We keep getting asked by hotels for a robot that takes room service up at night, when there's one person on the desk. Let's build one: staff load two orders, it drives to the rooms, and each guest can open only their own compartment, using a ten-inch screen they can work standing up. Each compartment carries 10 kg and takes a load 280 wide, 350 deep and 200 mm high, and one of them should let a 280 mm bottle stand. Figure on 1,000 a year. It's a middle-priced product: hotels compare it with wages, but they won't forgive a shabby one.

Keep it under 480 wide, 550 long and 1,100 high, and under 65 kg. It should do at least 1.2 m/s, run eight hours (half driving, half waiting) and recharge within four. It has to park on the dock we already sell: two contacts, one above the other, 106 and 134 mm off the floor, 10 A. Expect carpet, 10 degree ramps, 10 mm sills and 30 mm lift gaps. It must not drive down a staircase, it must hold still on a ramp with the power gone, and staff must be able to wheel it away with a flat battery. It needs an emergency stop. Compartments open within four seconds, never press a hand with more than 60 N, and stay shut against a 400 N pull, power on or off. A spilt drink must not reach the electronics.

We assemble in house and have a small machine shop. Around us are the usual suppliers: foundries, moulders, sheet metal and tube shops, printing bureaus, platers, painters, board houses and the catalogue firms.

## Design

**1. What the hotel asks of the machine**

The robot will weigh about 53 kg and carries 20. I size the drive for 78 kg, which leaves 5 kg for growth. On a 10 degree ramp that pulls with 78 × 9.81 × sin 10° = 133 N. The other hard cases are a hand under a door, someone forcing a door, and a person shoving the robot near its top.

**2. Two orders in a 480 mm width**

Side by side, two 280 mm loads need 560 mm before any walls. One behind the other they need 700 mm of length. So the compartments are stacked. Both are 320 wide and 409 deep; the lower is 235 high and the upper 315, for the bottle. The whole robot is 420 × 490 × 1010 mm.

**3. Doors that park in front of each other**

A hinged door as wide as the mouth would swing more than 300 mm into the guest's legs. Sliding doors stay inside the outline, but there is no spare height for them to park in. I therefore run them in two planes 16 mm apart. The upper door is the outer skin and drops 290 mm over the lower; the lower rises 265 mm behind the upper.

This has a price. The upper door is taller than the space below it, so its open edge stands 65 mm above the compartment's floor. About 250 mm of mouth is left: enough for the 200 mm load, but the bottle goes in tilted.

**4. Moving a door without hurting anyone**

Each door has a bracket on each side, running on a size 12 rail with two carriages. A cross shaft drives one belt per side, so the door cannot rack. The 24 V worm gearmotor turns at 100 rpm. With 20 teeth of 3 mm that is 60 mm a turn, or 100 mm/s.

- Belt force is torque over the 9.55 mm pitch radius. The motor gives 0.5 N m per ampere.
- Lower door, closing downward: 0.7 A gives 36.6 N, plus 12 N of weight, 49 N.
- Upper door, opening downward: 0.58 A gives 30 N, plus 19 N of weight, 49 N. Rising, it gets 0.98 A, 51 N less its weight.
- The worm holds a door where it stops. A 0.8 N m clutch slips at about 84 N on the belts, so a push of up to about 103 N, the door's weight included, frees a trapped hand.

A clutch that yields cannot also be the lock. A sprung solenoid bolt, rated at 1000 N, catches a notch in the upper door's bracket or a steel tongue on the lower door. It springs out without power.

**5. Keeping the driven wheels on the floor**

With six wheels on a rigid frame, the drive wheels would hang about 14 mm in the air at the foot of the ramp: 128 mm × sin 10° × 228/356. So the body stands on four castors, and each drive wheel slides on an upright rail with 16 mm of droop and 10 of bump. A spring gives 114 N; with the wheel unit's weight, each tyre presses with 150 N whatever the payload.

- Grip needed on the ramp: 133/300 = 0.44.
- Torque to hold: 133/2 × 0.07 m = 4.65 N m a wheel. The hub motors give 5 rated and 12 peak; their spring-applied brakes hold 6.
- Speed: 205 rpm on a 140 mm tyre is 1.5 m/s.

Under hard braking a sprung wheel would let the tail rise. As the brakes close, a bolt springs under each suspension screw's head and leaves only 2 mm of droop. Two cables from a handle in the rear skirt open both brakes by hand.

**6. Seeing the floor and the stairs**

The laser scanner looks out of a slot across the front and sides, about 200 degrees. The body therefore stands on four 20 mm steel supports behind the slot. Four drop-off sensors at the skirt see only 70 mm past the castors, enough for 0.3 m/s on the level, where the brakes need 20. Two range sensors look out through the slot at the floor 880 mm ahead of the castors. The two brakes pull with 2 × 6/0.07 = 171 N, which asks a grip of 0.57. At 78 kg that is 2.2 m/s², so the robot stops from 1.5 m/s in about 510 mm. That leaves 370 mm, or 0.25 s, for sensing and for the brakes to close. Down a 10 degree ramp only 171 − 133 = 38 N is left to slow it, and it would run on for 2.3 m, further than the sensors see. Each ramp is therefore marked in the robot's map when it is set up, and the computer slows it to 0.5 m/s before any descent, from which it stops in about 260 mm, or 570 mm at a grip of 0.5. It also goes down nose first only: backing at 0.3 m/s it needs 90 mm to stop, and the drop-off sensors see 70. If its way up a ramp is blocked, it waits there and calls the desk.

**7. Frame and spills**

Two 4 mm steel plates, joined by six posts and two guide blocks, hold the battery, drive and wheels. A 3 mm steel body floor carries two bent aluminium uprights, which hold every door rail and shaft bearing. Shelf, roof and back frame tie them together.

Each compartment is a moulded tub, sealed to the front frame, with an 8 mm kerb at its sill. The body floor's cable hole and guard-bar slots lie near its edges. The stop button on the cap has a raised, level seat, so that a drink runs off round it.

**8. Energy and leads**

The pack is 25.6 V, 24 Ah. At an average of 68 W, 0.9 × 614 Wh lasts 8.1 hours. On the dock, 10 A less 1.9 A for the standing robot returns 21.6 Ah in about 2.7 hours, and somewhat more as the current tapers.

Wheel leads leave through the hollow axles. Power, data and the lead of the cap's stop button climb through one grommet at the rear of the body floor. The doors carry no wires.

**9. Making it at 1,000 a year**

- *Covers, doors, tubs:* injection moulded. The volume pays for moulds, and bosses and ribs come free. Walls are mostly 3 mm with 0.6 degrees of draft. Doors and base shells are PC-ABS for knocks; the rest is mainly ABS. One side panel, the same above and below its middle, fits both sides.
- *Plates, uprights, brackets:* laser-cut and bent, since stamping dies would not pay.
- *Posts and supports:* turned and tapped. *Wheel carriers, axle caps, guide blocks:* milled aluminium.
- *Belt clamps:* moulded in glass-filled nylon.
- *Bought:* hub motors, castors, rails, belts, gearmotors, locks, battery, computers, sensors and screen.

**10. Putting it together and getting back in**

1. Fit castors, release handle, sensors, drive and computer to the floor plate.
2. Build the wheel units on the bench and lower them in; add posts and springs.
3. Press the top plate down on the springs and screw it on. Add wheel locks and power board.
4. Add body floor, deck, uprights with rails, front frame, shelf and roof.
5. Fit door drives, tubs, back frame and header.
6. Hang the lower door, fit its tongue, then hang the upper; add guard bars.
7. Close with side panels, cap, rear panel and front shell. Slide in the battery from behind, then fit the rear shell.

A battery change takes the rear shell's four screws and the strap's two, with the robot standing.

**11. Check against the brief**

- Size: met, 420 × 490 × 1010 mm of 480 × 550 × 1100.
- Mass: met at 53 kg of 65; to be weighed.
- Loads of 280 × 350 × 200 mm: met. Bottle: stands, but enters tilted. 10 kg in each: to be tested.
- Separate access: each door has its own motor and bolt, but the software that gives a guest only one of them isn't in the model yet.
- Screen: met, 10.1 inch, in the top at about 1 m.
- Speed: met on the level, 1.5 m/s against 1.2; holding that laden, and stopping from it, is to be tested. Down ramps, 0.5 m/s misses it; whether the buyer accepts this, and a robot that waits on a blocked ramp, has to be asked.
- Run time: 8.1 hours by calculation, with almost nothing in hand; to be tested. Cells fade with age, so a larger pack is needed before release. Charging: about 3 hours, to be tested.
- Dock: met, bars at 106 and 134 mm.
- Carpet: the run time allows 88 W for driving on it laden; the drag is to be measured.
- Ramp: holding is met at a grip of 0.44 or more. Climbing adds rolling drag and runs slightly above rated torque, so long ramps are to be tested. At the crest 10 mm of bump is about 4 short, and the robot rocks on its drive wheels, so the new base must add bump too. Wet ramps may give less grip; whether they can be excluded is a question for the buyer, still open.
- Sill: to be tested. From a standstill it asks for more grip than some floors give, so larger castors or stronger wheel springs are needed. At 0.3 m/s the laden robot carries 3.5 J, against about 2.4 J to lift its front castors 10 mm.
- Lift gap: a castor sinks 3 mm into 30 mm; to be tested.
- Stairs: to be tested, with the software for speeds and marked ramps, which the model doesn't show.
- Flat battery: the handle needs no power; its pull, about 55 N, is to be tested.
- Emergency stop: met; it cuts wheels and doors together. The button in the front sits low, 157 mm off the floor, where a standing person can't reach it. A second one, in series with it, therefore stands on the cap behind the screen, 1 m up.
- Doors: opening is met, about 3 s with the bolt. The steady force is met at 49 N; the short peak as a hand stops the motor is to be tested. The clutch lets up to 103 N through, so if the peak passes 60 N, the doors must run slower.
- 400 N pull: the bolt has margin, but only the left side is bolted, and the door's screws sit in plastic. To be tested, once the load on those screws is worked out; the right side may need a bolt too.
- Spills: missed at the cap, where six open 2 mm holes lead down to the microphones; each needs a waterproof membrane. The rest is to be tested.
- Cost: a middle price is the aim; not costed, which must be done before release.
- Looks: to be judged on the first mouldings.

The weakness I can't accept is the narrow stance: I estimate that a push of about 90 N near the top tips the empty robot, which is to be tested. The drive wheels and castors must move out, in a base close to the 480 × 550 mm allowed, with ballast on the floor plate. How much it takes has to be worked out; the longer base also needs about 17 mm of wheel travel each way on the ramp, where there are 16 of droop and 10 of bump. If base, ballast and the larger pack together add more than 5 kg, drive and brakes must be sized again.

The model that follows still has the narrow base, so the shove near its top is a case it misses, and I hold back its release for that and for the other changes named above.

design.py (build123d, millimetres) builds the pieces and their assembly, and ends with product, the parts list, where each made piece names the folder of its shop programs. Its other words: bodies: what moves as one, the first standing still; joins: how the copies of a body hold; joints: a tree, each at 0 in the pose drawn; stops: copies that meet at the end of a range; couples: gears, screws, belts and cables; rolls: how it runs on the floor; springs: their two ends; cables: drawn only; order: each copy with the way it comes from, and how far; show: about six seconds of the product at work; along: threaded on before the wire is fixed; carries: the load of its use; yearly: how many are made in a year; spec: the ratings, loads, sizes and flows of such a product; drives: what moves each axis; tools: tool points with their payload. Part 1 of 5:

FILE: design.py
"""Hotel delivery robot: two stacked compartments behind sliding doors, on four castors and two sprung drive wheels. The front is -y."""

from functools import cache
from math import cos, degrees, radians, sin, tan

from build123d import *


# Envelope and covers
WIDTH, DEPTH, HEIGHT, CORNER_R = 420, 490, 1000, 70
SIDE_X, FRONT_Y, REAR_Y = WIDTH / 2, -DEPTH / 2, DEPTH / 2
CORNER_X = SIDE_X - CORNER_R
WALL, THIN_WALL, RIB, DRAFT, SEAM_GAP = 3, 2.5, 1.8, 0.6, 0.5
SLOPE = tan(radians(DRAFT))
SIDES = (1, -1)
BOSS_D, PILOT_D = 7, 2.3  # for 2.9 thread-forming screws
BIG_BOSS_D, BIG_PILOT_D = 8, 2.8  # for 3.5 thread-forming screws
CLEAR = {3: 3.4, 4: 4.5, 5: 5.5, 6: 6.6, 8: 9}
CLINCH_HOLE, STANDOFF_HOLE, INSERT_D = 5.4, 4.2, 6  # for M4 nuts, M3 standoffs and M5 inserts

# Base shells
SKIRT_Z, SKIRT_R, BASE_TOP = 38, 2, 267
SLOT_Y, SLOT_Z0, SLOT_Z1, SLOT_RISE = -130, 221, 244, 4
BAND_INSET, BAND_W, BAND_H, BAND_LEAD_AT = 3, 8, 5, (200, 240)
NOTCH_Y, NOTCH_Z0, NOTCH_Z1 = 43, 194, 229
BUTTON_Z, BUTTON_D, WELL_D, WELL_FLOOR_D, WELL_DEPTH = 157, 32, 55, 44, 17
BUTTON_HOLE, BUTTON_STROKE = 22.3, 4  # IEC 60947-5-1 panel hole
OVAL_Z, OVAL_W, OVAL_H, SONAR_X, SONAR_D = 199, 54, 20, 10.5, 10
DISH_W, DISH_H, DISH_DEPTH, MESH_T, MESH_HOLE, MESH_PITCH = 68, 27, 2, 1.2, 1.8, 3
LAMP_Z0, LAMP_Z1, LAMP_X0, LAMP_LEAN, LAMP_X1, LENS_END_Y = 156, 179, 83, 16, 203.5, -191
RELIEF_DEPTH, RELIEF_Z0, RELIEF_Z1, RELIEF_Z2, RELIEF_X0, RELIEF_X2 = 3, 103, 181, 187, 30, 96
FITTING_X, FITTING_Z, FITTING_W, FITTING_H, FITTING_Y, FITTING_TURN = 155, 54, 36, 13, -238.5, 15
GRILLE_Y, GRILLE_Z, GRILLE_D, GRILLE_HOLE, GRILLE_PITCH = -148, 119, 44, 2.5, 5.5
SEAM_SCREW_Z, SEAM_SEAT_D, SEAM_SEAT_DEPTH, SEAM_EAR_D = (58, 206), 10.6, 1.2, 15
LAP_L, LAP_T = 4, 1.4  # the rear shell's tongue
TAB_Y, TAB_X, TAB_Z, FRONT_TAB_W, REAR_TAB_W, TOP_TAB_X, TOP_TAB_Z = 238, 38, 72, 100, 24, 128, 248  # the shells' seats on floor plate and body floor
PEG_D, PEG_L, BRIM_RIB_X = 8, 7, (45, 125)
LAMP_BOARD_W, LAMP_BOARD_H, LAMP_HOLE_X, LAMP_HOLE_Z, LAMP_LED_Z = 70, 38, 25, -13, 8
LAMP_BOARD_AT = (128, -222, 159)
CONTACT_W, CONTACT_H, CONTACT_T, CONTACT_Z, CONTACT_SCREW_X, CONTACT_SINK = 130, 16, 4, (106, 134), 50, 9.2  # the dock's two bars
SLEEVE_D, SLEEVE_FLANGE_D, SLEEVE_FLANGE_T, LUG_T, WAVE_T = 7, 11, 1.5, 0.8, 0.5
FAN_X, FAN_Z, FAN_SIZE, FAN_PITCH, FAN_T, FAN_Y = 105, 140, 60, 50, 15, 233
HATCH_X, HATCH_Y, HATCH_Z, HATCH_W, HATCH_H, HATCH_SCREW_Z = -106, 240, 135, 64, 84, 34
CAMERA_Z, CAMERA_W, CAMERA_H, CAMERA_SCREW_X = 168, 80, 18, 52
SWITCH_X, SOCKET_X, SWITCH_Y, SWITCH_Z, SWITCH_WELL_X, SWITCH_WELL_W, SWITCH_WELL_H = -62, -94, 236, 247, -76, 64, 22
RELEASE_Y, RELEASE_Z, RELEASE_OPENING = 212, 66, (50, 38)  # the brakes' release handle, sunk in the rear skirt
CONTACT_Y = REAR_Y - CONTACT_T

# Body covers and doors
DECK_Z, BODY_SEAM_Z, CAP_RIM_Z, SHOULDER_Z = 274, 916, 940, 973
SCALLOP_X0, SCALLOP_X1 = 184, 205
DOOR_EDGE_Y, JAMB_Y, JAMB_X, RETURN_X = -177, -178, 184, 202
UPPER_DOOR_Z0, UPPER_DOOR_Z1, UPPER_TRAVEL, UPPER_LIP = 566, 938, 290, 13
LOWER_DOOR_Z0, LOWER_DOOR_Z1, LOWER_TRAVEL, LOWER_LIP, LOWER_INSET = 276, 572, 265, 9, 16
SCREEN_W, SCREEN_H, SCREEN_TILT, SCREEN_Y, GLASS_T = 280, 190, 7, -124, 2
LCD_W, LCD_H, LCD_T = 232, 152, 8  # 10.1 inch module
RIDGE_X, RIDGE_Y = 152, -22
HEADER_Z0, HEADER_Z1, HEADER_Y, HEADER_X0, HEADER_X1 = 903, 945, -227, 158, 198
ROOM_W, ROOM_DEPTH, ROOM_R, SILL_Y = 320, 409, 12, -214.5
KERB_H, SKID_X = 8, (-126, -84, -42, 0, 42, 84, 126)  # the sills' kerbs and the ribs inside the doors
UPPER_ROOM_H, UPPER_ROOM_Z, LOWER_ROOM_H, LOWER_ROOM_Z = 315, 741, 235, 415
ROOM_BACK_Y, MOUTH_Y = SILL_Y + ROOM_DEPTH, JAMB_Y + WALL
ROOM_FLARE = (ROOM_BACK_Y - MOUTH_Y) * SLOPE
LINER_BOSS_X, LINER_BOSS_IN, ROOM_LAMP_DROP, ROOM_LAMP_W, ROOM_LAMP_H = 135, 30, 30, 70, 16
REAR_PANEL_X, REAR_SCREW_X, REAR_SCREW_Z = 142.5, 105, (310, 610, 850)
PANEL_Z0, PANEL_Z1 = BASE_TOP + SEAM_GAP, BODY_SEAM_Z - SEAM_GAP
PANEL_MID, PANEL_H = (PANEL_Z0 + PANEL_Z1) / 2, PANEL_Z1 - PANEL_Z0
PANEL_LUG_X, PANEL_LUG_Y, TONGUE_X, TONGUE_H, TONGUE_Y = 191, (-150, 120), 204.8, 8, 165
STIFFENER_T, STIFFENER_W, STIFFENER_L, STIFFENER_Y = 6, 15, 636, -164
CAP_STUD_AT, CAP_SCREW_AT = [(s * 155, -198) for s in SIDES], [(s * 100, 221) for s in SIDES]
CAP_BOSS_AT = CAP_STUD_AT + CAP_SCREW_AT
CAP_SLIDE, STUD_NECK_D, STUD_HEAD_D = 10, 7, 12  # the cap's front hooks into keyholes
HEADER_SCREW_AT = [(s * 110, -198) for s in SIDES]
DECK_SCREW_AT = [(s * 100, -198) for s in SIDES]
FRAME_BOSS_X, FRAME_BOSS_Z = 150, (280, 564)
MIC_Y, MIC_Z, MIC_H, MIC_PITCH, MIC_SCREW_X = 60, 986, 6.1, 35, 105
MIC_SEAT_Z, MIC_SEAL_D, MIC_SEAL_T = 993.5, 14, 2  # the foam is squeezed by 30%
CAP_STOP_AT, CAP_STOP_Z, CAP_STOP_D = (-100, 140), 993.5, 38  # the upper stop button's seat

# Chassis
FLOOR_Z, FLOOR_T, FLOOR_W, FLOOR_D, FLOOR_R = 92, 4, 400, 460, 55
FLOOR_TOP = FLOOR_Z + FLOOR_T
TOP_Z, TOP_T, TOP_Y0, TOP_Y1 = 183, 4, -205, 115
REAR_WINDOW, FRONT_WINDOW = (62, 152, 140), (-127.5, 80, 17)  # the leads' ways through the top plate: y, width, depth
TOP_TOP = TOP_Z + TOP_T
POST_D, POST_L, POST_THREAD = 14, TOP_Z - FLOOR_TOP, 14
POST_AT = [(s * x, y) for x, y in ((175, 100), (50, -185), (90, 48)) for s in SIDES]
SUPPORT_D, SUPPORT_THREAD = 20, 18
SUPPORT_AT = [(s * 150, y) for y in (-108, 22) for s in SIDES]
WHEEL_D, WHEEL_W, TRACK, RIM_D, AXLE_D, AXLE_FLAT, BRAKE_D = 140, 45, 340, 112, 16, 7, 66
WHEEL_X, AXLE_Y, AXLE_Z, AXLE_END = TRACK / 2, -30, WHEEL_D / 2, 102
# The body stands on its four castors. Each drive wheel slides on an upright rail, and a spring presses it down with 150 N, whatever the load and the braking.
CARRIER_X, CARRIER_T, BUMP, DROOP = 117, 36, 10, 16  # the foot of a 10 degree ramp takes 14.3 of the droop
CARRIER_AT = [(s * CARRIER_X, AXLE_Y) for s in SIDES]
LEG_W, COLUMN_Y, COLUMN_T, COLUMN_R, SEAT_Z = 44, -38, 15, 10, 107  # the column's face is measured from the axle
AXLE_CAP_T, AXLE_CAP_Z, AXLE_CAP_GAP, AXLE_SCREW_Y, AXLE_THREAD = 24, 50, 0.5, 14.5, 16
WHEEL_RAIL_W, WHEEL_RAIL_H, WHEEL_RAIL_L, WHEEL_RAIL_PITCH, WHEEL_RAIL_THREAD = 15, 12.5, POST_L - 1, 60, 7  # EGR15T rail
WHEEL_CARRIAGE_W, WHEEL_CARRIAGE_L, WHEEL_CARRIAGE_H, WHEEL_CARRIAGE_PITCH, WHEEL_CARRIAGE_THREAD = 34, 56.8, 24, 26, 6  # EGH15CA carriage
WHEEL_RAIL_Y, WHEEL_RAIL_Z, WHEEL_CARRIAGE_Z = AXLE_Y + COLUMN_Y - WHEEL_CARRIAGE_H, FLOOR_TOP + POST_L / 2, 141.5
BLOCK_T, BLOCK_W, BLOCK_SCREW_X = 20, 40, 12
BLOCK_Y = WHEEL_RAIL_Y - BLOCK_T / 2
SPRING_WIRE, SPRING_D, SPRING_COILS, SPRING_FREE, SPRING_L = 2.5, 24, 14, 116, TOP_Z - SEAT_Z  # 114 N as fitted, on top of the wheel unit's weight
SHOULDER_D, SHOULDER_L, SHOULDER_HEAD, SHOULDER_THREAD, SHOULDER_THREAD_L = 16, 100, (24, 11), 12, 18  # ISO 7379 shoulder screw
STOP_RING_D, STOP_RING_T, BUFFER_D, BUFFER_H, BUFFER_STUD = 28, SEAT_Z + SHOULDER_L - DROOP - TOP_TOP, 15, 10, 10
COLUMN_TOP = TOP_Z - BUMP - BUFFER_H
# A solenoid bolt springs under each shoulder screw's head as the brakes close. The wheel can then drop only 2 mm, and lets go before the braked body can rear.
LOCK_SIZE, LOCK_FOOT_W, LOCK_FOOT_T, LOCK_PITCH, LOCK_STROKE = (26, 30, 24), 42, 1.5, (34, 20), 7
BOLT_W, BOLT_Z, BOLT_OUT, BOLT_NECK, PLUNGER_D, PLUNGER_L = 10, 13, 7.5, 8, 16, 12
WHEEL_LOCK_X = CARRIER_X + SHOULDER_D / 2 + 0.5 + BOLT_OUT
LEVER_X, LEVER_T, LEVER_W, LEVER_ARM, LEVER_PIN_D, LEVER_PIN_L, ADJUSTER_IN, ADJUSTER_OUT = 142, 5, 10, 62, 3, 4, 12, 14
RELEASE_STROKE, RELEASE_TAB_W, STEM_D, HANDLE_W, HANDLE_T, HANDLE_REACH = 8, 28, 6, 32, 12, 19
BARREL_D, BARREL_L, BARREL_NECK, BARREL_ROOM, BARREL_WIRE_X = 16, 45, 10, 28, 3
CASTER_X, CASTER_Y, CASTER_D, CASTER_W, CASTER_TRAIL, CASTER_PITCH, CASTER_PLATE_T = 120, 178, 75, 50, 20, 46, 4
CASTER_AT = [(s * CASTER_X, k * CASTER_Y) for k in (-1, 1) for s in SIDES]
BATTERY_W, BATTERY_L, BATTERY_H, BATTERY_Y, BATTERY_PLUG = 290, 150, 80, 130, (40, 20, 24)
STRAP_W, STRAP_SCREW_X, STRAP_GAP, STRAP_PAD_T, STRAP_HOOK = 30, 157, 2, 3, 25
DRIVE_Y, DRIVE_SIZE, DRIVE_PITCH = -17, (150, 97, 31), (120, 70)
COMPUTER_Y, COMPUTER_SIZE, COMPUTER_PITCH = -120, (125, 100, 45), (100, 75)
POWER_BOARD, POWER_BOARD_Y, BOARD_T, BOARD_EDGE, BOARD_MIDDLE_X, STANDOFF_L = (200, 100), -66, 1.6, 5, -11, 10
SCANNER_Y, SCANNER_D, SCANNER_PITCH, SCANNER_Z0, SCANNER_Z1 = -168, 60, 44, 227, 241
HANGER_X, HANGER_T, HANGER_W, HANGER_TAB_Y, HANGER_SCREW_X = 206.7, 2, 20, 20, 188
HANGER_IN, HANGER_LEG_W = HANGER_X - HANGER_T, 40
SPEAKER_X, SPEAKER_SIZE, SPEAKER_SCREW_X, SPEAKER_SCREW_Y = 189, (26, 54, 60), 169, 18
FLOOR_SENSOR_Y, FLOOR_SENSOR_Z, FLOOR_SENSOR_WEB, SMALL_T = -35, 42, -51, 1.5
SENSOR_BRACKET_AT = [(s * 9, -65) for s in SIDES]
# The drop-off sensors hang level with the skirt's edge and look out under it, 70 ahead of the castors and outside their tracks; that is enough for 0.3 m/s.
CLIFF_X, CLIFF_Y, CLIFF_W, CLIFF_PITCH, CLIFF_TILT, CLIFF_HOLE_D, SPACER_L = 190, 181, 12, 22, 45, 6, 40
CLIFF_AT, CLIFF_Z = [(s * CLIFF_X, k * CLIFF_Y) for k in (-1, 1) for s in SIDES], FLOOR_Z - SPACER_L
# The edge sensors look out through the scanner's slot at the floor 880 ahead of the castors, in their tracks. The robot goes faster than 0.3 m/s only forward, while both find floor there.
EDGE_X, EDGE_Y, EDGE_TILT, EDGE_SIZE, EDGE_NOTCH_Y = CASTER_X, -150, 16, (24, 15, 10), -210
EDGE_LEG, EDGE_FOOT, EDGE_BRACKET_W, EDGE_SCREW_X, EDGE_SCREW_Y = 24, 18, 28, 7, 11
LEAD_HOLE_X, LEAD_HOLE_Y, LEAD_HOLE_D, RIM_CLIP_X, RIM_CLIP_Y = (45, -45, -20), 43.25, 18, (85, 145), -223
LAMP_CLIP_X, LAMP_CLIP_Y, LEAD_CLIP = 90, -198, (12, 10, 5.5)
OVER_BATTERY_Z, UNDER_TOP_Z = 184, 172  # the heights at which leads run fore and aft

# Body frame and door drives
BODY_FLOOR_Z, BODY_FLOOR_T, BODY_FLOOR_INSET = 262, 3, 8
BODY_FLOOR_TOP = BODY_FLOOR_Z + BODY_FLOOR_T
SUPPORT_L = BODY_FLOOR_Z - TOP_TOP
UPRIGHT_X, UPRIGHT_T, UPRIGHT_R, UPRIGHT_Y0, UPRIGHT_Y1, UPRIGHT_TOP = 174, 3, 4, -165, 43, 962
UPRIGHT_IN = UPRIGHT_X - UPRIGHT_T
FOOT_X, FOOT_SCREW_Y = 152, (-72, -16)
SHEET_T, SHELF_Y, SHELF_Z, ROOF_Z, FLANGE_H, SHELF_FLANGE_H = 1.5, -140, 549.5, 911, 22, 45
ROOF_TOP = ROOF_Z + SHEET_T
SHELF_SCREW_Y, SHELF_SCREW_Z, ROOF_SCREW_Y, ROOF_SCREW_Z = (-114, 10), SHELF_Z + 13, (-82, -22), ROOF_Z + 13
BACK_Y, BACK_T, BACK_X, BACK_FLANGE_Y, BACK_SCREW_X, BACK_SCREW_Y = 205, 2, 170, 232, (60, 130), 221
SHELF_BACK_SCREW_X = (-130, -45, 45, 130)
PAD_W, PAD_L, PAD_H = 60, 270, 28.5
RAIL_W, RAIL_H, RAIL_L, RAIL_PITCH, RAIL_Z = 12, 8, 600, 25, 292.5  # MGN12 rail
RAIL_HOLES = [RAIL_Z + RAIL_PITCH / 2 + k * RAIL_PITCH for k in range(RAIL_L // RAIL_PITCH)]
RAIL_SCREW_Z = {"lower": RAIL_HOLES[3::4], "upper": RAIL_HOLES[::4]}
CARRIAGE_W, CARRIAGE_L, CARRIAGE_H, CARRIAGE_PITCH, CARRIAGE_THREAD = 27, 45.4, 13, 20, 3.5  # MGN12H carriage
BRACKET_X, BRACKET_T, BRACKET_H, STOP_D = UPRIGHT_X + CARRIAGE_H, 2, 223, 12
CARRIAGE_Z = (BRACKET_H - CARRIAGE_L) / 2
DOORS = ("lower", "upper")
RAIL_Y = {"lower": -150, "upper": -50}
SHAFT_Y = {"lower": -114, "upper": 10}
LIMIT_Y = {"lower": -92, "upper": -25}
STOP_Z = {"lower": (RAIL_HOLES[0], RAIL_HOLES[20]), "upper": (RAIL_HOLES[2], RAIL_HOLES[23])}
BRACKET_Z = {"lower": STOP_Z["lower"][0] + (STOP_D + BRACKET_H) / 2, "upper": STOP_Z["upper"][1] - (STOP_D + BRACKET_H) / 2}
STROKE = {"lower": LOWER_TRAVEL, "upper": -UPPER_TRAVEL}
DOOR_BOSS_X, DOOR_BOSS_Y, DOOR_BOSS_Z = {"lower": 179, "upper": 202.3}, {"lower": -186, "upper": -185}, (-95, 0, 95)
BLADE_X, JOGGLE_Y = 196.5, -80
BRACKET_BACK = {door: RAIL_Y[door] + CARRIAGE_W / 2 + 2 for door in DOORS}
# A solenoid bolt on the left upright locks each shut door, with the power on or off: the upper by a notch in its bracket, the lower by a tongue.
BOLT_PLAY, LOCK_GAP, BRACKET_NOTCH_Z, LOCK_TONGUE_T, LOCK_TONGUE_H = 1, 1.5, 42, 3, 32
DOOR_LOCK_AT = {"lower": (-91, 335), "upper": (BRACKET_BACK["upper"] + LOCK_GAP, BRACKET_Z["upper"] + BRACKET_NOTCH_Z)}
LOCK_TONGUE_Z = BRACKET_Z["lower"] - CARRIAGE_Z
SHAFT_D, SHAFT_L, SHAFT_Z, SHAFT_FLAT = 8, 390, 942, 3.5
BEARING_D, BEARING_W, BEARING_FLANGE_D, BEARING_FLANGE_T = 22, 7, 25, 1.5  # F608ZZ
BEARING_SEAT = BEARING_D - 0.015  # N7
PULLEY_TEETH, BELT_PITCH, BELT_W, BELT_T, BELT_X, BELT_L, PULLEY_R = 20, 3, 6, 1.3, 183, 1374, 9.2
IDLER_Z = SHAFT_Z - (BELT_L - PULLEY_TEETH * BELT_PITCH) / 2
IDLER_BAR_T, IDLER_BAR_H, IDLER_BAR_END = 6, 12, 9
SET_SCREW_X, CLAMP_H, CLAMP_SCREW_Y, CLAMP_SCREW_Z = 191.5, 30, -17.5, 9
GEARBOX, GEARBOX_NOSE, MOTOR_PITCH, MOTOR_D, MOTOR_L, MOTOR_BRACKET_T = (36, 58, 40), 17, (40, 28), 31, 68, 2
CLUTCH_D, CLUTCH_L = 28, 12
HUB_FLAT_X, MOTOR_HUB_X = 60, GEARBOX[0] + CLUTCH_L + 5
MOTOR_X = {"lower": -HUB_FLAT_X - MOTOR_HUB_X, "upper": HUB_FLAT_X - MOTOR_HUB_X}
MOTOR_FOOT_X, MOTOR_FOOT_Y, MOTOR_SCREW_Y = -16, (-6, 30), 11
ROD_X, ROD_Y, ROD_T, ROD_W, ROD_Z, ROD_L = 192.75, -169.5, 5, 10, 254, 667
ROD_SCREW_Z = (BODY_FLOOR_Z - 3.25, ROOF_TOP + 2.75)
DOOR_BOARD, DOOR_BOARD_Z = (120, 80), 745
PANEL_PC_AT, PANEL_PC_SIZE = (-70, 125), (146, 102)
PANEL_PC_PITCH, RADIO_AT, RADIO_SIZE = (136, 92), (85, 170), (70, 44, 14)
LIMIT_SIZE, LIMIT_PITCH, LIMIT_FOOT, LIMIT_WAY = (18, 30, 10), 12, 5, (1, 1, 1, -1)  # the last hangs upside down: its lead leaves below the belt clamp's stroke
LIMIT_LANE_Y, LIMIT_LEAD_Z = -75, (900, 795, 440)
TRUNK_HOLE_Y, TRUNK_HOLE_D, CLIP_AT = 220, 24, [(0, 305), (0, 410), (-70, 690), (75, 690)]

# Sockets on the boards, from each board's middle; on the door board they lie flat, and these are their mouths
POWER_SOCKETS = {"battery": (-62, 40), "switch": (-36, 39), "drive": (2, 40), "doors": (22, 39), "panel": (38, 40), "computer": (55, 39), "fan": (68, 40),
                 "status": (31, 24), "cap stop": (-23, 39), "socket": (-72, -40), "charge": (-46, -40), "left brake": (-12, -29), "right brake": (12, -29), "stop": (0, -42),
                 "right lamp": (20, -44), "left lamp": (-20, -44), "band": (88, -26), "right wheel lock": (88, 10), "left wheel lock": (-88, 10)}
DOOR_SOCKETS = {**{name: (x, -DOOR_BOARD[1] / 2) for name, x in (("supply", -14), ("bus", 2), ("lower lamp", 18))},
                **{name: (x, DOOR_BOARD[1] / 2) for name, x in (("lower motor", -32), ("upper motor", -8), ("upper lamp", 14), ("lower lock", 26), ("upper lock", 37))},
                **{name: (-DOOR_BOARD[0] / 2, y) for name, y in (("lower open", 20), ("lower shut", 6.5), ("upper shut", -7), ("upper open", -20.5))}}
LAMP_SOCKET = (0, -8)


def level(z):
    """Sketch plane in x and y; it looks up."""
    return Plane.XY.offset(z)


def frontal(y):
    """Sketch plane in x and z; it looks forward."""
    return Plane.XZ.offset(-y)


def lateral(x):
    """Sketch plane in y and z; it looks to the right."""
    return Plane.YZ.offset(x)


def grid(centre, pitch):
    """Four points round a centre."""
    return [(centre[0] + a * pitch[0] / 2, centre[1] + b * pitch[1] / 2) for a in SIDES for b in SIDES]


def outline(points, radius=0):
    with BuildSketch() as sketch:
        Polygon(*points, align=None)
        if radius:
            fillet(sketch.vertices(), radius)
    face = sketch.face()
    return face if face.normal_at().Z > 0 else -face


def rounded(corners):
    """An outline through (u, v, radius) corners."""
    face = outline([corner[:2] for corner in corners])
    for u, v, radius in corners:
        face = face.fillet_2d(radius, [face.vertices().sort_by_distance((u, v, 0))[0]])
    return face


def circles(points, d):
    with BuildSketch() as sketch:
        with Locations(*points):
            Circle(d / 2)
    return sketch.sketch


def oblongs(points, w, h, radius=0):
    with BuildSketch() as sketch:
        with Locations(*points):
            if 2 * radius >= min(w, h):
                SlotOverall(max(w, h), min(w, h), rotation=0 if w > h else 90)
            elif radius:
                RectangleRounded(w, h, radius)
            else:
                Rectangle(w, h)
    return sketch.sketch


def span(u0, u1, v0, v1, radius=0):
    return oblongs([((u0 + u1) / 2, (v0 + v1) / 2)], abs(u1 - u0), abs(v1 - v0), radius)


def pad(plane, sketch, amount, draft=0, mode=Mode.ADD):
    """Extrudes a sketch along the plane's normal, or against it if the amount is negative; draft narrows it on the way."""
    faces = [plane * face if amount > 0 else -(plane * face) for face in sketch.faces()]
    return extrude(faces, abs(amount), taper=draft, mode=mode)


def pocket(plane, sketch, amount, draft=0):
    return pad(plane, sketch, amount, draft, Mode.SUBTRACT)


def drill(plane, points, d, amount):
    return pocket(plane, circles(points, d), amount)


def turned(points, axis=Axis.Z, mode=Mode.ADD):
    """Revolves (radius, place along the axis) points about the z or x axis."""
    if axis == Axis.X:
        points = [(along, r) for r, along in points]
    return revolve(Plane.XZ * outline(points), axis, mode=mode)


def folded(points, t, radius):
    """Section of bent sheet of thickness t along a middle line, with that inside radius."""
    line = [Vector(*p) for p in points]
    ways = [(b - a).normalized() for a, b in zip(line, line[1:])]
    lefts = [Vector(-w.Y, w.X) for w in (ways[0], *ways, ways[-1])]
    mitres = [(a + b) / (1 + a.dot(b)) * (t / 2) for a, b in zip(lefts, lefts[1:])]
    face = outline([p + m for p, m in zip(line, mitres)] + [p - m for p, m in zip(line, mitres)][::-1])
    for p, m, a, b in zip(line[1:], mitres[1:], ways, ways[1:]):
        inward = m if a.cross(b).Z > 0 else -m
        for corner, r in ((p + inward, radius), (p - inward, radius + t)):
            face = face.fillet_2d(r, [face.vertices().sort_by_distance(corner)[0]])
    return face


def honeycomb(pitch, rows):
    """Points of a hole pattern round the origin."""
    return [((i + j % 2 / 2) * pitch, j * pitch * cos(radians(30))) for i in range(-rows, rows + 1) for j in range(-rows, rows + 1)]


def plan(inset=0, back=0):
    """The body seen from above, set in all round and moved back."""
    return oblongs([(0, back)], WIDTH - 2 * inset, DEPTH - 2 * inset, CORNER_R - inset)


def mirrored(part):
    with BuildPart() as other:
        add(part)
        mirror(about=Plane.YZ, mode=Mode.REPLACE)
    return other.part


# Base shells
def base_plan(way, inset):
    """Half of the base seen from above, with the draft of its sides; way is -1 for the front half."""
    end, start = way * (REAR_Y - inset), way * (-5 if inset else SEAM_GAP / 2)
    near, far = (SIDE_X - inset - SLOPE * y * way for y in (start, end))
    face = outline([(near, start), (far, end), (-far, end), (-near, start)])
    return face.fillet_2d(CORNER_R - inset, [v for v in face.vertices() if abs(v.Y - end) < 1])


def base_block(way, inset):
    """Half of the base as a solid with a rounded skirt; with an inset, the room in it, open above and below."""
    past = 60 if inset else 0
    with BuildPart() as block:
        pad(level(SKIRT_Z - past), base_plan(way, inset), BASE_TOP - SKIRT_Z + 2 * past)
        if not inset:
            fillet([e for e in block.faces().sort_by(Axis.Z)[0].edges() if abs(e.center().Y) > SEAM_GAP], SKIRT_R)
    return block.part


def scanner_slot(inset=0):
    """Its section, seen from the side."""
    mouth = FRONT_Y - 1
    return outline([(mouth, SLOT_Z0 - inset), (SLOT_Y + inset, SLOT_Z0 + SLOT_RISE - inset), (SLOT_Y + inset, SLOT_Z1 + inset - (SLOT_Y - mouth) * SLOPE), (mouth, SLOT_Z1 + inset)])


@cache
def relief(inset):
    """The hollow under each lamp, which leaves a V standing round the button and fades out downward."""
    lean = (RELIEF_X2 - RELIEF_X0) / (RELIEF_Z2 - RELIEF_Z0)
    reach, lift = SIDE_X + 10, inset / 2
    with BuildPart() as hollow:
        sections = []
        for depth in (-2, 60):
            x = RELIEF_X0 - lift + 1.5 * depth
            sections.append(frontal(FRONT_Y + inset + depth) * outline(
                [(x - 6 * lean, RELIEF_Z0 - 6), (reach, RELIEF_Z0 - 6), (reach, RELIEF_Z2 + 6), (x + lean * (RELIEF_Z2 + 6 - RELIEF_Z0), RELIEF_Z2 + 6)]))
        loft(sections, ruled=True)
        deepest = level(RELIEF_Z1 + lift) * Pos(0, RELIEF_DEPTH) * base_plan(-1, inset)
        for z in (RELIEF_Z0, RELIEF_Z2):
            way = Vector(0, -RELIEF_DEPTH, z - RELIEF_Z1)
            extrude(deepest, 3 * way.length, dir=way.normalized(), mode=Mode.SUBTRACT)
    return hollow.part, mirrored(hollow.part)


@cache
def front_body(inset=0):
    """The front shell as a solid, or with an inset the room in it."""
    with BuildPart() as body:
        add(base_block(-1, inset))
        pocket(lateral(-WIDTH), scanner_slot(inset), 2 * WIDTH)
        rim, floor = [(w + 1.4 * inset, h + 1.4 * inset) for w, h in ((DISH_W, DISH_H), (OVAL_W + 3, OVAL_H + 2))]
        loft([frontal(FRONT_Y + inset + depth) * oblongs([(0, OVAL_Z)], *size, size[1]).face() for depth, size in ((0, rim), (DISH_DEPTH, floor))], ruled=True, mode=Mode.SUBTRACT)
        add(relief(inset), mode=Mode.SUBTRACT)
        with Locations(frontal(FRONT_Y + WELL_DEPTH + inset)), Locations((0, BUTTON_Z)):
            Cone(WELL_FLOOR_D / 2 + 0.7 * inset, WELL_D / 2 + 0.7 * inset, WELL_DEPTH, align=(Align.CENTER, Align.CENTER, Align.MIN), mode=Mode.SUBTRACT)
    return body.part


def lamp_outline(more):
    x0, x1 = LAMP_X0 - 1.9 * more, LAMP_X1 + min(more, 0.6)
    lean = LAMP_LEAN * (1 + 2 * more / (LAMP_Z1 - LAMP_Z0))
    return outline([(x0, LAMP_Z0 - more), (x1, LAMP_Z0 - more), (x1, LAMP_Z1 + more), (x0 + lean, LAMP_Z1 + more)], 2)


def grille_points():
    return [(GRILLE_Y + y, GRILLE_Z + z) for y, z in honeycomb(GRILLE_PITCH, 5) if Vector(y, z).length < (GRILLE_D - 1) / 2]


def scanner_notch():
    """The way by which the shell slides over the scanner."""
    r = SCANNER_D / 2 + 2
    with BuildPart() as notch:
        face = outline([(-r, SCANNER_Y - r), (r, SCANNER_Y - r), (r + 1, SLOT_Y + 6), (-r - 1, SLOT_Y + 6)])
        pad(level(SLOT_Z0 - 6), face.fillet_2d(r - 1, face.vertices().sort_by(Axis.Y)[:2]), SLOT_Z1 - SLOT_Z0 + 4)
    return notch.part


def edge_notches():
    """The edge sensors' view through the slot's roof."""
    w = EDGE_SIZE[0] / 2 + 2
    face = outline([(-w, EDGE_NOTCH_Y), (w, EDGE_NOTCH_Y), (w + 1, SLOT_Y + 6), (-w - 1, SLOT_Y + 6)])
    with BuildPart() as notches:
        for s in SIDES:
            pad(level(SLOT_Z1 - 2), Pos(s * EDGE_X, 0) * face.fillet_2d(4, face.vertices().sort_by(Axis.Y)[:2]), WALL + 4)
    return notches.part.solids()


def seam_screws():
    return [(0, z) for z in SEAM_SCREW_Z]


def seam_lap(more=0):
    """The rear shell's tongue, or with more the front shell's rebate for it."""
    inner, root = SIDE_X - WALL, SEAM_GAP / 2
    with BuildPart() as lap:
        for s in SIDES:
            section = [(inner - more, root), (inner - more, -LAP_L - more), (inner + LAP_T + more - 0.2, -LAP_L - more), (inner + LAP_T + more, root)]
            pad(level(SKIRT_Z), outline([(s * x, y) for x, y in section]), BASE_TOP - SKIRT_Z)
        pocket(lateral(-WIDTH), oblongs(seam_screws(), 4 * LAP_L, SEAM_EAR_D + 2 - 4 * more), 2 * WIDTH)
    return lap.part


def tab_holes():
    return [(s * TAB_X, TAB_Z) for s in SIDES]


def shell_screws():
    return tab_holes() + [(s * TOP_TAB_X, TOP_TAB_Z) for s in SIDES]


def rear_wells(points, d, end):
    with BuildPart() as wells:
        pad(frontal(REAR_Y), circles(points, d), REAR_Y - end, 1.5)
    return wells.part


def lamp_screws():
    x, _, z = LAMP_BOARD_AT
    return [(s * x + k * LAMP_HOLE_X, z + LAMP_HOLE_Z) for s in SIDES for k in SIDES]


@cache
def make_front_shell():
    with BuildPart() as shell:
        add(front_body())
        add(front_body(WALL), mode=Mode.SUBTRACT)
        add([scanner_notch(), *edge_notches()], mode=Mode.SUBTRACT)
        for s in SIDES:  # an ear reaches across the seam round each screw
            pad(lateral(s * (SIDE_X - WALL)), circles(seam_screws(), SEAM_EAR_D), s * (WALL - 0.1))
            drill(lateral(s * SIDE_X), seam_screws(), SEAM_SEAT_D, -s * SEAM_SEAT_DEPTH)
        drill(lateral(-SIDE_X), seam_screws(), CLEAR[4], WIDTH)
        add(seam_lap(0.2), mode=Mode.SUBTRACT)
        for window in (lamp_outline(0.6), lamp_outline(0.6).mirror(Plane.YZ)):
            pocket(frontal(FRONT_Y), window if window.normal_at().Z > 0 else -window, -66, DRAFT)
        pocket(frontal(FRONT_Y), oblongs([(0, OVAL_Z)], OVAL_W + 0.3, OVAL_H + 0.3, OVAL_H), -WALL - DISH_DEPTH)
        pocket(frontal(FRONT_Y), oblongs([(FITTING_X, FITTING_Z)], FITTING_W + 0.3, FITTING_H + 0.3, FITTING_H), -15, DRAFT)
        drill(frontal(FRONT_Y), [(0, BUTTON_Z)], BUTTON_HOLE, -2 * WELL_DEPTH)
        drill(lateral(-SIDE_X), grille_points(), GRILLE_HOLE, WIDTH)
        drill(frontal(SLOT_Y), [BAND_LEAD_AT], 4, -WALL)
        # Hollow pegs for the floor plate's tab, and ribs that bear on the body floor's edge
        inside = FRONT_Y + WALL
        pad(frontal(inside), circles(tab_holes(), PEG_D + 2), inside + TAB_Y, DRAFT)
        pad(frontal(-TAB_Y), circles(tab_holes(), PEG_D), -PEG_L, 1.5)
        drill(frontal(PEG_L - TAB_Y), tab_holes(), PEG_D - 3, PEG_L - TAB_Y - inside)
        for s in SIDES:
            for x in BRIM_RIB_X:
                pad(frontal(inside), span(s * x - RIB / 2, s * x + RIB / 2, SLOT_Z1 + 1, BODY_FLOOR_TOP - 0.5), WALL + 0.3 - BODY_FLOOR_INSET, DRAFT)
        pad(frontal(FRONT_Y + 4.5), circles(lamp_screws(), BOSS_D), FRONT_Y + 4.5 - LAMP_BOARD_AT[1], DRAFT)
        drill(frontal(LAMP_BOARD_AT[1]), lamp_screws(), PILOT_D, 15)
    return shell.part


@cache
def rear_body(inset=0):
    with BuildPart() as body:
        add(base_block(1, inset))
        mouth, fall = REAR_Y + 1, (REAR_Y - NOTCH_Y) * SLOPE
        pocket(lateral(-WIDTH), outline([(mouth, NOTCH_Z0 - inset), (NOTCH_Y - inset, NOTCH_Z0 + fall - inset),
                                         (NOTCH_Y - inset, NOTCH_Z1 - fall + inset), (mouth, NOTCH_Z1 + inset)]), 2 * WIDTH)
        pocket(frontal(REAR_Y - inset), oblongs([(0, z) for z in CONTACT_Z], CONTACT_W + 0.6 + 2 * inset, CONTACT_H + 0.6 + 2 * inset, 2 + inset), CONTACT_T, 1)
        pocket(frontal(REAR_Y - inset), oblongs([(HATCH_X, HATCH_Z)], HATCH_W + 0.6 + 2 * inset, HATCH_H + 0.6 + 2 * inset, 6 + inset), REAR_Y - HATCH_Y, 1)
        pocket(frontal(REAR_Y - inset), oblongs([(SWITCH_WELL_X, SWITCH_Z)], SWITCH_WELL_W + 2 * inset, SWITCH_WELL_H + 2 * inset, 4 + inset), REAR_Y - SWITCH_Y, 2)
    return body.part


def contact_screws():
    return [(s * CONTACT_SCREW_X, z) for z in CONTACT_Z for s in SIDES]


def hatch_screws():
    return [(HATCH_X, HATCH_Z + k * HATCH_SCREW_Z) for k in SIDES]


def camera_screws():
    return [(s * CAMERA_SCREW_X, CAMERA_Z) for s in SIDES]


@cache
def make_rear_shell():
    fan_screws, face = grid((FAN_X, FAN_Z), (FAN_PITCH, FAN_PITCH)), frontal(REAR_Y)
    with BuildPart() as shell:
        add(rear_body())
        add(rear_body(WALL), mode=Mode.SUBTRACT)
        drill(lateral(-WIDTH), seam_screws(), SEAM_EAR_D + SEAM_GAP, 2 * WIDTH)
        add(seam_lap())
        # Bosses and openings of the rear face
        add(rear_wells(shell_screws(), 16, TAB_Y))
        add(rear_wells(shell_screws(), 11, TAB_Y + THIN_WALL), mode=Mode.SUBTRACT)
        drill(face, shell_screws(), CLEAR[4], REAR_Y - TAB_Y)
        pad(frontal(REAR_Y - 2), circles(fan_screws, BIG_BOSS_D), REAR_Y - 2 - FAN_Y, DRAFT)
        drill(frontal(FAN_Y), fan_screws, BIG_PILOT_D, FAN_Y - REAR_Y + 2)
        pad(frontal(REAR_Y - 2), circles(camera_screws(), BOSS_D), REAR_Y - 2 - FAN_Y, DRAFT)
        drill(frontal(FAN_Y), camera_screws(), PILOT_D, FAN_Y - REAR_Y + 2)
        pad(frontal(HATCH_Y - 1), circles(hatch_screws(), BOSS_D), 8, DRAFT)
        drill(face, hatch_screws(), PILOT_D, 15)
        pocket(face, oblongs([(HATCH_X, HATCH_Z)], HATCH_W - 12, 2 * HATCH_SCREW_Z - 14, 4), REAR_Y - HATCH_Y + WALL)
        pocket(face, oblongs([(FAN_X, FAN_Z + 6 * k) for k in range(-3, 4)], 40, 3, 3), WALL)
        pocket(face, oblongs([(0, CAMERA_Z)], CAMERA_W + 0.6, CAMERA_H + 0.6, CAMERA_H), WALL)
        pocket(frontal(SWITCH_Y), oblongs([(SWITCH_X, SWITCH_Z)], 19.2, 12.9), WALL)
        drill(frontal(SWITCH_Y), [(SOCKET_X, SWITCH_Z)], 8.2, WALL)
        pocket(face, oblongs([(0, RELEASE_Z)], *RELEASE_OPENING, 8), WALL)
        drill(face, contact_screws(), SLEEVE_D + 0.2, 3 * WALL)
    return shell.part


@cache
def make_right_lens():
    """A plug that fills the lamp's window, on a flange that is bonded to the shell's inside."""
    with BuildPart() as plug:
        pad(frontal(LENS_END_Y), lamp_outline(-0.25), 60, DRAFT)
        add(front_body(), mode=Mode.INTERSECT)
    with BuildPart() as flange:
        pad(frontal(LENS_END_Y), lamp_outline(2.5), 60, DRAFT)
        pad(frontal(LENS_END_Y), span(0, LAMP_X1 - 8, 0, BASE_TOP), 60, DRAFT, Mode.INTERSECT)
        add(front_body(WALL), mode=Mode.INTERSECT)
    with BuildPart() as lens:
        add([plug.part, flange.part])
        add(front_body(WALL + 1.2), mode=Mode.SUBTRACT)
    return lens.part


def make_left_lens():
    return mirrored(make_right_lens())


def window_pane(w, h):
    with BuildPart() as pane:
        pad(level(0), oblongs([(0, 0)], w, h, h), WALL, 1)
        pad(level(0), oblongs([(0, 0)], w + 8, h + 3, h), -1.2)
    return pane.part


def mesh_points():
    straight, r = (OVAL_W - OVAL_H) / 2, OVAL_H / 2 - 3.3
    return [(x, y) for x, y in honeycomb(MESH_PITCH, 9) if Vector(max(abs(x) - straight, 0), y).length < r + 1.2]


def make_oval_window():
    """A perforated pane; the sonar's two transducers stand in the hollow behind it."""
    with BuildPart() as window:
        add(window_pane(OVAL_W, OVAL_H))
        pocket(level(-1.2), oblongs([(0, 0)], OVAL_W - 2.4, OVAL_H - 2.4, OVAL_H), WALL + 1.2 - MESH_T, 1)
        drill(level(WALL), mesh_points(), MESH_HOLE, -MESH_T)
    return window.part


def fitting_plane(behind=0):
    """The corner camera's seat, turned to follow the corner; it looks out."""
    turn = radians(FITTING_TURN)
    return Plane((FITTING_X, FITTING_Y, FITTING_Z), (cos(turn), sin(turn), 0), (sin(turn), -cos(turn), 0)).offset(-behind)


def make_sensor_bezel():
    back = frontal(FITTING_Y + 5)
    with BuildPart() as bezel:
        pad(back, oblongs([(FITTING_X, FITTING_Z)], FITTING_W - 0.1, FITTING_H - 0.1, FITTING_H), 14, DRAFT)
        pad(level(SKIRT_Z), base_plan(-1, 0), 40, mode=Mode.INTERSECT)
        pocket(frontal(FRONT_Y), oblongs([(FITTING_X, FITTING_Z)], FITTING_W - 3.6, FITTING_H - 3.6, FITTING_H), -15, DRAFT)
        split(bisect_by=fitting_plane(), keep=Keep.TOP)
    return bezel.part


def make_hatch():
    with BuildPart() as hatch:
        pad(level(0), oblongs([(0, 0)], HATCH_W, HATCH_H, 6), THIN_WALL, 1)
        drill(level(0), [(0, k * HATCH_SCREW_Z) for k in SIDES], CLEAR[3], THIN_WALL)
    return hatch.part


# Doors
def scallop(top, low):
    """The line between cap and upper door, closed downward."""
    drop = CAP_RIM_Z - BODY_SEAM_Z
    half = [(SCALLOP_X0, top), (SCALLOP_X1, top - drop), (SIDE_X + 20, top - drop), (SIDE_X + 20, low)]
    face = outline([*half, *[(-x, z) for x, z in half[::-1]]])
    face = face.fillet_2d(14, [v for v in face.vertices() if abs(abs(v.X) - SCALLOP_X0) < 0.1])
    return face.fillet_2d(5, [v for v in face.vertices() if abs(abs(v.X) - SCALLOP_X1) < 0.1])


def door_body(inset, edge, lip, lips, ribs):
    """A wrapped panel whose lips and ribs are crescents, deepest across the front. Upright skids as deep as the lips leave no ledge for goods to catch on."""
    with BuildPart() as ribbing:
        for z, t, depth in [*[(z, 2 * THIN_WALL, lip) for z in lips], *[(z, RIB, lip - 2) for z in ribs]]:
            with BuildPart(mode=Mode.PRIVATE) as rib:
                pad(frontal(FRONT_Y + inset), span(-SCALLOP_X0 + inset + 8, SCALLOP_X0 - inset - 8, z - t / 2, z + t / 2), -36, DRAFT)
                pocket(level(z - t), plan(inset, depth), 2 * t)
            add(rib.part)
        pad(frontal(FRONT_Y + inset), oblongs([(x, sum(lips) / 2) for x in SKID_X], RIB, lips[1] - lips[0]), -lip, DRAFT)
    with BuildPart() as door:
        pad(level(SKIRT_Z), plan(inset), HEIGHT)
        pocket(level(SKIRT_Z), plan(inset + WALL), HEIGHT)
        add(ribbing.part)
        pad(level(SKIRT_Z), plan(inset), HEIGHT, mode=Mode.INTERSECT)
        pad(frontal(DOOR_EDGE_Y), edge, 70, DRAFT, Mode.INTERSECT)
    return door.part


def door_screws(door):
    return [(s * DOOR_BOSS_X[door], BRACKET_Z[door] + z) for s in SIDES for z in DOOR_BOSS_Z]


@cache
def make_upper_door():
    with BuildPart() as bosses:
        pad(frontal(-212), oblongs([(x * 1.015, z) for x, z in door_screws("upper")], 13.4, BOSS_D, BOSS_D), -212 - DOOR_BOSS_Y["upper"], DRAFT)
        pad(level(SKIRT_Z), plan(1), HEIGHT, mode=Mode.INTERSECT)
    with BuildPart() as door:
        add(door_body(0, scallop(UPPER_DOOR_Z1 + 0.5, UPPER_DOOR_Z0), UPPER_LIP, (UPPER_DOOR_Z0 + 1, UPPER_DOOR_Z1 - 0.5), (660, 752, 844)))
        add(bosses.part)
        drill(frontal(DOOR_BOSS_Y["upper"]), door_screws("upper"), PILOT_D, 11)
    return door.part


@cache
def make_lower_door():
    with BuildPart() as bosses:
        pad(frontal(-214), circles(door_screws("lower"), BOSS_D), -214 - DOOR_BOSS_Y["lower"], DRAFT)
        pad(level(SKIRT_Z), plan(LOWER_INSET + 1), HEIGHT, mode=Mode.INTERSECT)
    with BuildPart() as door:
        add(door_body(LOWER_INSET, span(-SIDE_X, SIDE_X, LOWER_DOOR_Z0, LOWER_DOOR_Z1), LOWER_LIP, (LOWER_DOOR_Z0 + 1, LOWER_DOOR_Z1 - 1), (375, 473)))
        add(bosses.part)
        drill(frontal(DOOR_BOSS_Y["lower"]), door_screws("lower"), PILOT_D, 17)
    return door.part


# Cap
def seat_z(y):
    return HEIGHT + (y - RIDGE_Y) * tan(radians(SCREEN_TILT))


def screen_plane(below=0):
    return Plane((0, SCREEN_Y, seat_z(SCREEN_Y)), (1, 0, 0), (0, -sin(radians(SCREEN_TILT)), cos(radians(SCREEN_TILT)))).offset(-below)

@cache
def cap_body(inset=0):
    """A skirt under a sloping screen seat, two side facets and an arched tail."""
    low, out = BODY_SEAM_Z - (60 if inset else 0), REAR_Y + 10
    facet = (HEIGHT - SHOULDER_Z) / (SIDE_X - RIDGE_X)
    with BuildSketch() as side:
        with BuildLine():
            ridge = (RIDGE_Y, seat_z(RIDGE_Y) - inset)
            Polyline((out, SHOULDER_Z - 1 - inset), (out, low), (-out, low), (-out, seat_z(-out) - inset), ridge)
            TangentArc(ridge, (out, SHOULDER_Z - 1 - inset), tangent=(1, 0))
        make_face()
        fillet(side.vertices().sort_by(Axis.Y)[-1], 80 - inset)
    half = [(RIDGE_X - 20, HEIGHT + 20 * facet - 1.1 * inset), (SIDE_X + 10, SHOULDER_Z - 10 * facet - 1.1 * inset), (SIDE_X + 10, low)]
    with BuildPart() as cap:
        pad(lateral(-WIDTH), side.face() if side.face().normal_at().Z > 0 else -side.face(), 2 * WIDTH)
        pad(frontal(DEPTH), outline([*half, *[(-x, z) for x, z in half[::-1]]]), 2 * DEPTH, mode=Mode.INTERSECT)
        fillet([e for e in cap.edges() if e.center().Z > SHOULDER_Z and RIDGE_X - 5 < abs(e.center().X) < SIDE_X and abs(e.center().Y) < REAR_Y], 20 - inset)
        pad(level(low), plan(inset - (BODY_SEAM_Z - low) * SLOPE), HEIGHT - low + 10, DRAFT, Mode.INTERSECT)
        if not inset:
            skirt = [f for f in cap.faces() if abs(f.normal_at().Z) < 0.1]
            fillet([e for f in skirt for e in f.edges() if e.bounding_box().min.Z > CAP_RIM_Z], 4)
        pocket(screen_plane(-2), oblongs([(0, 0)], SCREEN_W + 2 + 2 * inset, SCREEN_H + 2 + 2 * inset, 5 + inset), -(2 + GLASS_T + 0.3 + inset), SCREEN_TILT + 2)
    return cap.part


def mic_places(y):
    return [((k - 2.5) * MIC_PITCH, y) for k in range(6)]


def mic_screws():
    return [(s * MIC_SCREW_X, MIC_Y) for s in SIDES]


@cache
def make_cap():
    with BuildPart() as bosses:
        pad(level(HEIGHT), circles(CAP_BOSS_AT, 12), ROOF_TOP - HEIGHT, DRAFT)
        pad(level(HEIGHT), circles(mic_screws(), BOSS_D), MIC_Z - HEIGHT, DRAFT)
        pad(level(HEIGHT), circles(mic_places(MIC_Y), MIC_SEAL_D + 1), MIC_SEAT_Z - HEIGHT, DRAFT)
        for y, low in ((20, 988), (110, 983), (170, 975)):
            pad(level(HEIGHT), oblongs([(0, y)], 2 * RIDGE_X, RIB + 0.2), low - HEIGHT, DRAFT)
        add(Pos(0, 0, 1) * cap_body(WALL), mode=Mode.INTERSECT)
    with BuildPart() as cores:
        pad(level(ROOF_TOP), circles(CAP_BOSS_AT, INSERT_D - 0.2), HEIGHT - ROOF_TOP, DRAFT)
        add(Pos(0, 0, 0.5) * cap_body(WALL), mode=Mode.INTERSECT)
    with BuildPart() as cap:
        add(cap_body())
        pad(level(SHOULDER_Z), circles([CAP_STOP_AT], CAP_STOP_D), CAP_STOP_Z - SHOULDER_Z, DRAFT)  # a level seat that stands clear of spilt drinks
        add(cap_body(WALL), mode=Mode.SUBTRACT)
        pocket(level(SHOULDER_Z), circles([CAP_STOP_AT], CAP_STOP_D - 2 * WALL), CAP_STOP_Z - WALL - SHOULDER_Z, DRAFT)
        drill(level(CAP_STOP_Z), [CAP_STOP_AT], BUTTON_HOLE, -2 * WALL)
        pocket(frontal(DOOR_EDGE_Y + 2), scallop(CAP_RIM_Z - 0.01, UPPER_DOOR_Z0), 80)
        add(bosses.part)
        drill(level(ROOF_TOP), CAP_BOSS_AT, INSERT_D, 9)
        add(cores.part, mode=Mode.SUBTRACT)
        drill(level(MIC_Z), mic_screws(), PILOT_D, 10.5)
        pocket(level(HEIGHT), oblongs([(0, SCREEN_Y)], LCD_W + 4, LCD_H + 4, 3), -35)
        drill(level(HEIGHT + 1), mic_places(MIC_Y), 2, -8)
    return cap.part


def header_plan(inset):
    half = [(HEADER_X0 - 0.4 * inset, HEADER_Y + inset), (HEADER_X1 - 1.3 * inset, JAMB_Y - 2), (HEADER_X1 - 1.3 * inset + 8.5, JAMB_Y + 8), (HEADER_X1, JAMB_Y + 20)]
    face = outline([half[0], half[2], half[3], *[(-x, y) for x, y in (half[3], half[2], half[0])]])
    return face.fillet_2d(12 - inset, face.vertices().sort_by(Axis.Y)[:2])


@cache
def header_room():
    with BuildPart() as room:
        pad(level(HEADER_Z1 + 20), header_plan(THIN_WALL), HEADER_Z0 + THIN_WALL - HEADER_Z1 - 20, DRAFT)
        pocket(level(HEADER_Z0), circles(HEADER_SCREW_AT, 17), ROOF_Z - HEADER_Z0, 3)
    return room.part


def make_header():
    with BuildPart() as header:
        pad(level(HEADER_Z1 + 20), header_plan(0), HEADER_Z0 - HEADER_Z1 - 20, DRAFT)
        pad(level(HEADER_Z1), span(-SIDE_X, SIDE_X, FRONT_Y, JAMB_Y - SEAM_GAP), HEADER_Z0 - HEADER_Z1, DRAFT, Mode.INTERSECT)
        add(header_room(), mode=Mode.SUBTRACT)
        pocket(level(HEADER_Z0), circles(HEADER_SCREW_AT, 12), ROOF_Z - HEADER_Z0 - THIN_WALL, 3)
        drill(level(HEADER_Z0), HEADER_SCREW_AT, CLEAR[4], 10)
    return header.part


def make_deck():
    with BuildPart() as deck:
        pad(level(PANEL_Z0), plan(1), DECK_Z - PANEL_Z0, 2)
        fillet(deck.faces().sort_by(Axis.Z)[-1].edges(), 2)
        pocket(level(PANEL_Z0), plan(1 + THIN_WALL), DECK_Z - PANEL_Z0 - THIN_WALL, 2)
        pad(level(BODY_FLOOR_Z), span(-SIDE_X, SIDE_X, FRONT_Y, JAMB_Y - SEAM_GAP), 20, DRAFT, Mode.INTERSECT)
        pad(level(DECK_Z - 1), circles(DECK_SCREW_AT, 15), BODY_FLOOR_TOP - DECK_Z + 1, 3)
        pad(level(DECK_Z - 1), oblongs([(x, -207) for x in (-150, -50, 0, 50, 150)], RIB, 48), BODY_FLOOR_TOP - DECK_Z + 1, DRAFT)
        pocket(level(DECK_Z), circles(DECK_SCREW_AT, 10), BODY_FLOOR_TOP + THIN_WALL - DECK_Z, 3)
        drill(level(DECK_Z), DECK_SCREW_AT, CLEAR[4], -10)
    return deck.part


# Compartments
ROOMS = ((LOWER_ROOM_Z, LOWER_ROOM_H), (UPPER_ROOM_Z, UPPER_ROOM_H))


def mouth(z, h, more):
    more += ROOM_FLARE
    return oblongs([(0, z)], ROOM_W + 2 * more, h + 2 * more, ROOM_R + more)


def sill_room(z, h):
    """The room in front of a compartment's mouth, up to the kerb."""
    with BuildPart() as room:
        pad(frontal(MOUTH_Y), mouth(z, h, 0), MOUTH_Y - SILL_Y + 1, DRAFT)
        pad(level(z - h), plan(LOWER_INSET + WALL + THIN_WALL, LOWER_LIP), 2 * h, mode=Mode.INTERSECT)
    return room.part


def frame_screws():
    return [(s * FRAME_BOSS_X, z) for s in SIDES for z in FRAME_BOSS_Z]


@cache
def make_front_frame():
    with BuildPart() as frame:
        pad(frontal(MOUTH_Y), span(-JAMB_X, JAMB_X, BODY_FLOOR_TOP + 1, ROOF_Z - 0.5, 3), WALL)
        for z, h in ROOMS:
            pad(frontal(MOUTH_Y), mouth(z, h, WALL + 2.2), -6, 1)  # a collar round the liner
            pocket(frontal(MOUTH_Y + 6), mouth(z, h, WALL + 0.4), 6, 1)
            sill = z - h / 2 - ROOM_FLARE
            with BuildPart(mode=Mode.PRIVATE) as tray:  # its kerb stops sliding goods and spilt drinks
                pad(frontal(JAMB_Y), mouth(z, h, WALL), JAMB_Y - SILL_Y + WALL, DRAFT)
                pad(frontal(JAMB_Y), oblongs([(x, sill - 9) for x in (-130, -65, 0, 65, 130)], 2.2, 15), JAMB_Y - SILL_Y - 2, DRAFT)
                pad(lateral(-SIDE_X), outline([(JAMB_Y, sill - 17), (JAMB_Y - 3, sill - 17), (SILL_Y - WALL, sill - WALL), (SILL_Y - WALL, sill + KERB_H), (JAMB_Y, sill + KERB_H + 0.5)]), WIDTH, mode=Mode.INTERSECT)
                pad(level(sill - 20), plan(LOWER_INSET + WALL, LOWER_LIP), 40, mode=Mode.INTERSECT)
            add(tray.part)
            add(sill_room(z, h), mode=Mode.SUBTRACT)
        pad(frontal(MOUTH_Y), circles(frame_screws(), BIG_BOSS_D), MOUTH_Y - UPRIGHT_Y0, DRAFT)
        drill(frontal(UPRIGHT_Y0), frame_screws(), BIG_PILOT_D, 11)
    return frame.part


def liner_screws(h):
    return grid((0, 0), (2 * LINER_BOSS_X, h - 2 * LINER_BOSS_IN))


def room_lamp_screws(h):
    return [(k * LAMP_HOLE_X, h / 2 - ROOM_LAMP_DROP - LAMP_LED_Z + LAMP_HOLE_Z) for k in SIDES]


def liner_body(h, more):
    with BuildPart() as body:
        pad(frontal(MOUTH_Y), mouth(0, h, more), MOUTH_Y - ROOM_BACK_Y - more, DRAFT)
        fillet(body.faces().sort_by(Axis.Y)[-1].edges(), 8 + more)
    return body.part


def liner(h):
    with BuildPart() as tub:
        add(liner_body(h, WALL))
        add(liner_body(h, 0), mode=Mode.SUBTRACT)
        back, reach = frontal(ROOM_BACK_Y + WALL), ROOM_BACK_Y + WALL - BACK_Y
        pad(back, circles(liner_screws(h), BIG_BOSS_D), reach, DRAFT)
        drill(frontal(BACK_Y), liner_screws(h), BIG_PILOT_D, 8.7)
        pad(back, circles([(0, 0)], 6), reach, 2)  # the sprue's stub, a stop against the back frame
        pad(back, circles(room_lamp_screws(h), BOSS_D), reach, DRAFT)
        drill(frontal(BACK_Y), room_lamp_screws(h), PILOT_D, 8.7)
        pocket(back, oblongs([(0, h / 2 - ROOM_LAMP_DROP)], ROOM_LAMP_W + 0.3, ROOM_LAMP_H + 0.3, ROOM_LAMP_H), WALL)
    return tub.part


def make_upper_liner():
    return liner(UPPER_ROOM_H)


def make_lower_liner():
    return liner(LOWER_ROOM_H)


def make_room_lens():
    return window_pane(ROOM_LAMP_W, ROOM_LAMP_H)


# Side and rear panels
@cache
def make_side_panel():
    """The same above and below its middle, so that it fits either side."""
    top, inner, front = PANEL_H / 2, SIDE_X - WALL, DOOR_EDGE_Y + 2
    with BuildPart() as panel:
        pad(level(-top), oblongs([(0, 20)], WIDTH, DEPTH - 40, CORNER_R), PANEL_H)
        pad(level(-top), span(CORNER_X, SIDE_X, front, 0), PANEL_H)
        pad(level(-top), span(REAR_PANEL_X + SEAM_GAP, SIDE_X, front, REAR_Y), PANEL_H, mode=Mode.INTERSECT)
        fillet(panel.edges().filter_by(Axis.Z).group_by(Axis.Y)[0].sort_by(Axis.X)[-1], 2)
        pocket(level(-top), oblongs([(0, -40)], WIDTH - 2 * WALL, DEPTH + 80 - 2 * WALL, CORNER_R - WALL), PANEL_H)
        pad(level(-top), outline([(inner + 1, front), (RETURN_X, front - 0.1), (RETURN_X, front + 2.6), (inner + 1, front + 2.8)]), PANEL_H)
        for k in SIDES:  # tongues that go behind base and cap, and lugs
            pad(lateral(inner + 1), span(-TONGUE_Y, TONGUE_Y, k * (top - WALL), k * top), TONGUE_X - THIN_WALL - inner - 1)
            pad(lateral(TONGUE_X), span(-TONGUE_Y, TONGUE_Y, k * top, k * (top + TONGUE_H)), -THIN_WALL)
            for y in PANEL_LUG_Y:
                pad(level(k * top), outline([(TONGUE_X, y - 11), (TONGUE_X, y + 11), (PANEL_LUG_X - 7, y + 8), (PANEL_LUG_X - 7, y - 8)]), -k * WALL)
            drill(level(k * top), [(PANEL_LUG_X, y) for y in PANEL_LUG_Y], CLEAR[4], -k * WALL)
        edge, lap = REAR_PANEL_X + SEAM_GAP, REAR_Y - WALL - 0.2  # a tongue behind the rear panel
        pad(level(WALL - top), outline([(edge - 9, lap - 2), (edge + 17, lap - 2.3), (edge, lap + 1), (edge, lap), (edge - 9, lap - 0.1)]), PANEL_H - 2 * WALL)
        for z in (-215, -108, 0, 108, 215):
            pad(lateral(inner), span(STIFFENER_Y + STIFFENER_W / 2 + 0.3, TONGUE_Y, z - RIB / 2, z + RIB / 2), -5, 1)
        pad(lateral(inner), oblongs([(y, 0) for y in (-110, 0, 110)], RIB, PANEL_H - 30), -4, 1)
    return panel.part


def make_panel_stiffener():
    """Backs the side panel's free edge at the door slot."""
    with BuildPart() as bar:
        pad(level(-STIFFENER_L / 2), oblongs([(0, 0)], STIFFENER_T, STIFFENER_W), STIFFENER_L)
    return bar.part


def rear_screws():
    return [(s * REAR_SCREW_X, z) for s in SIDES for z in REAR_SCREW_Z]
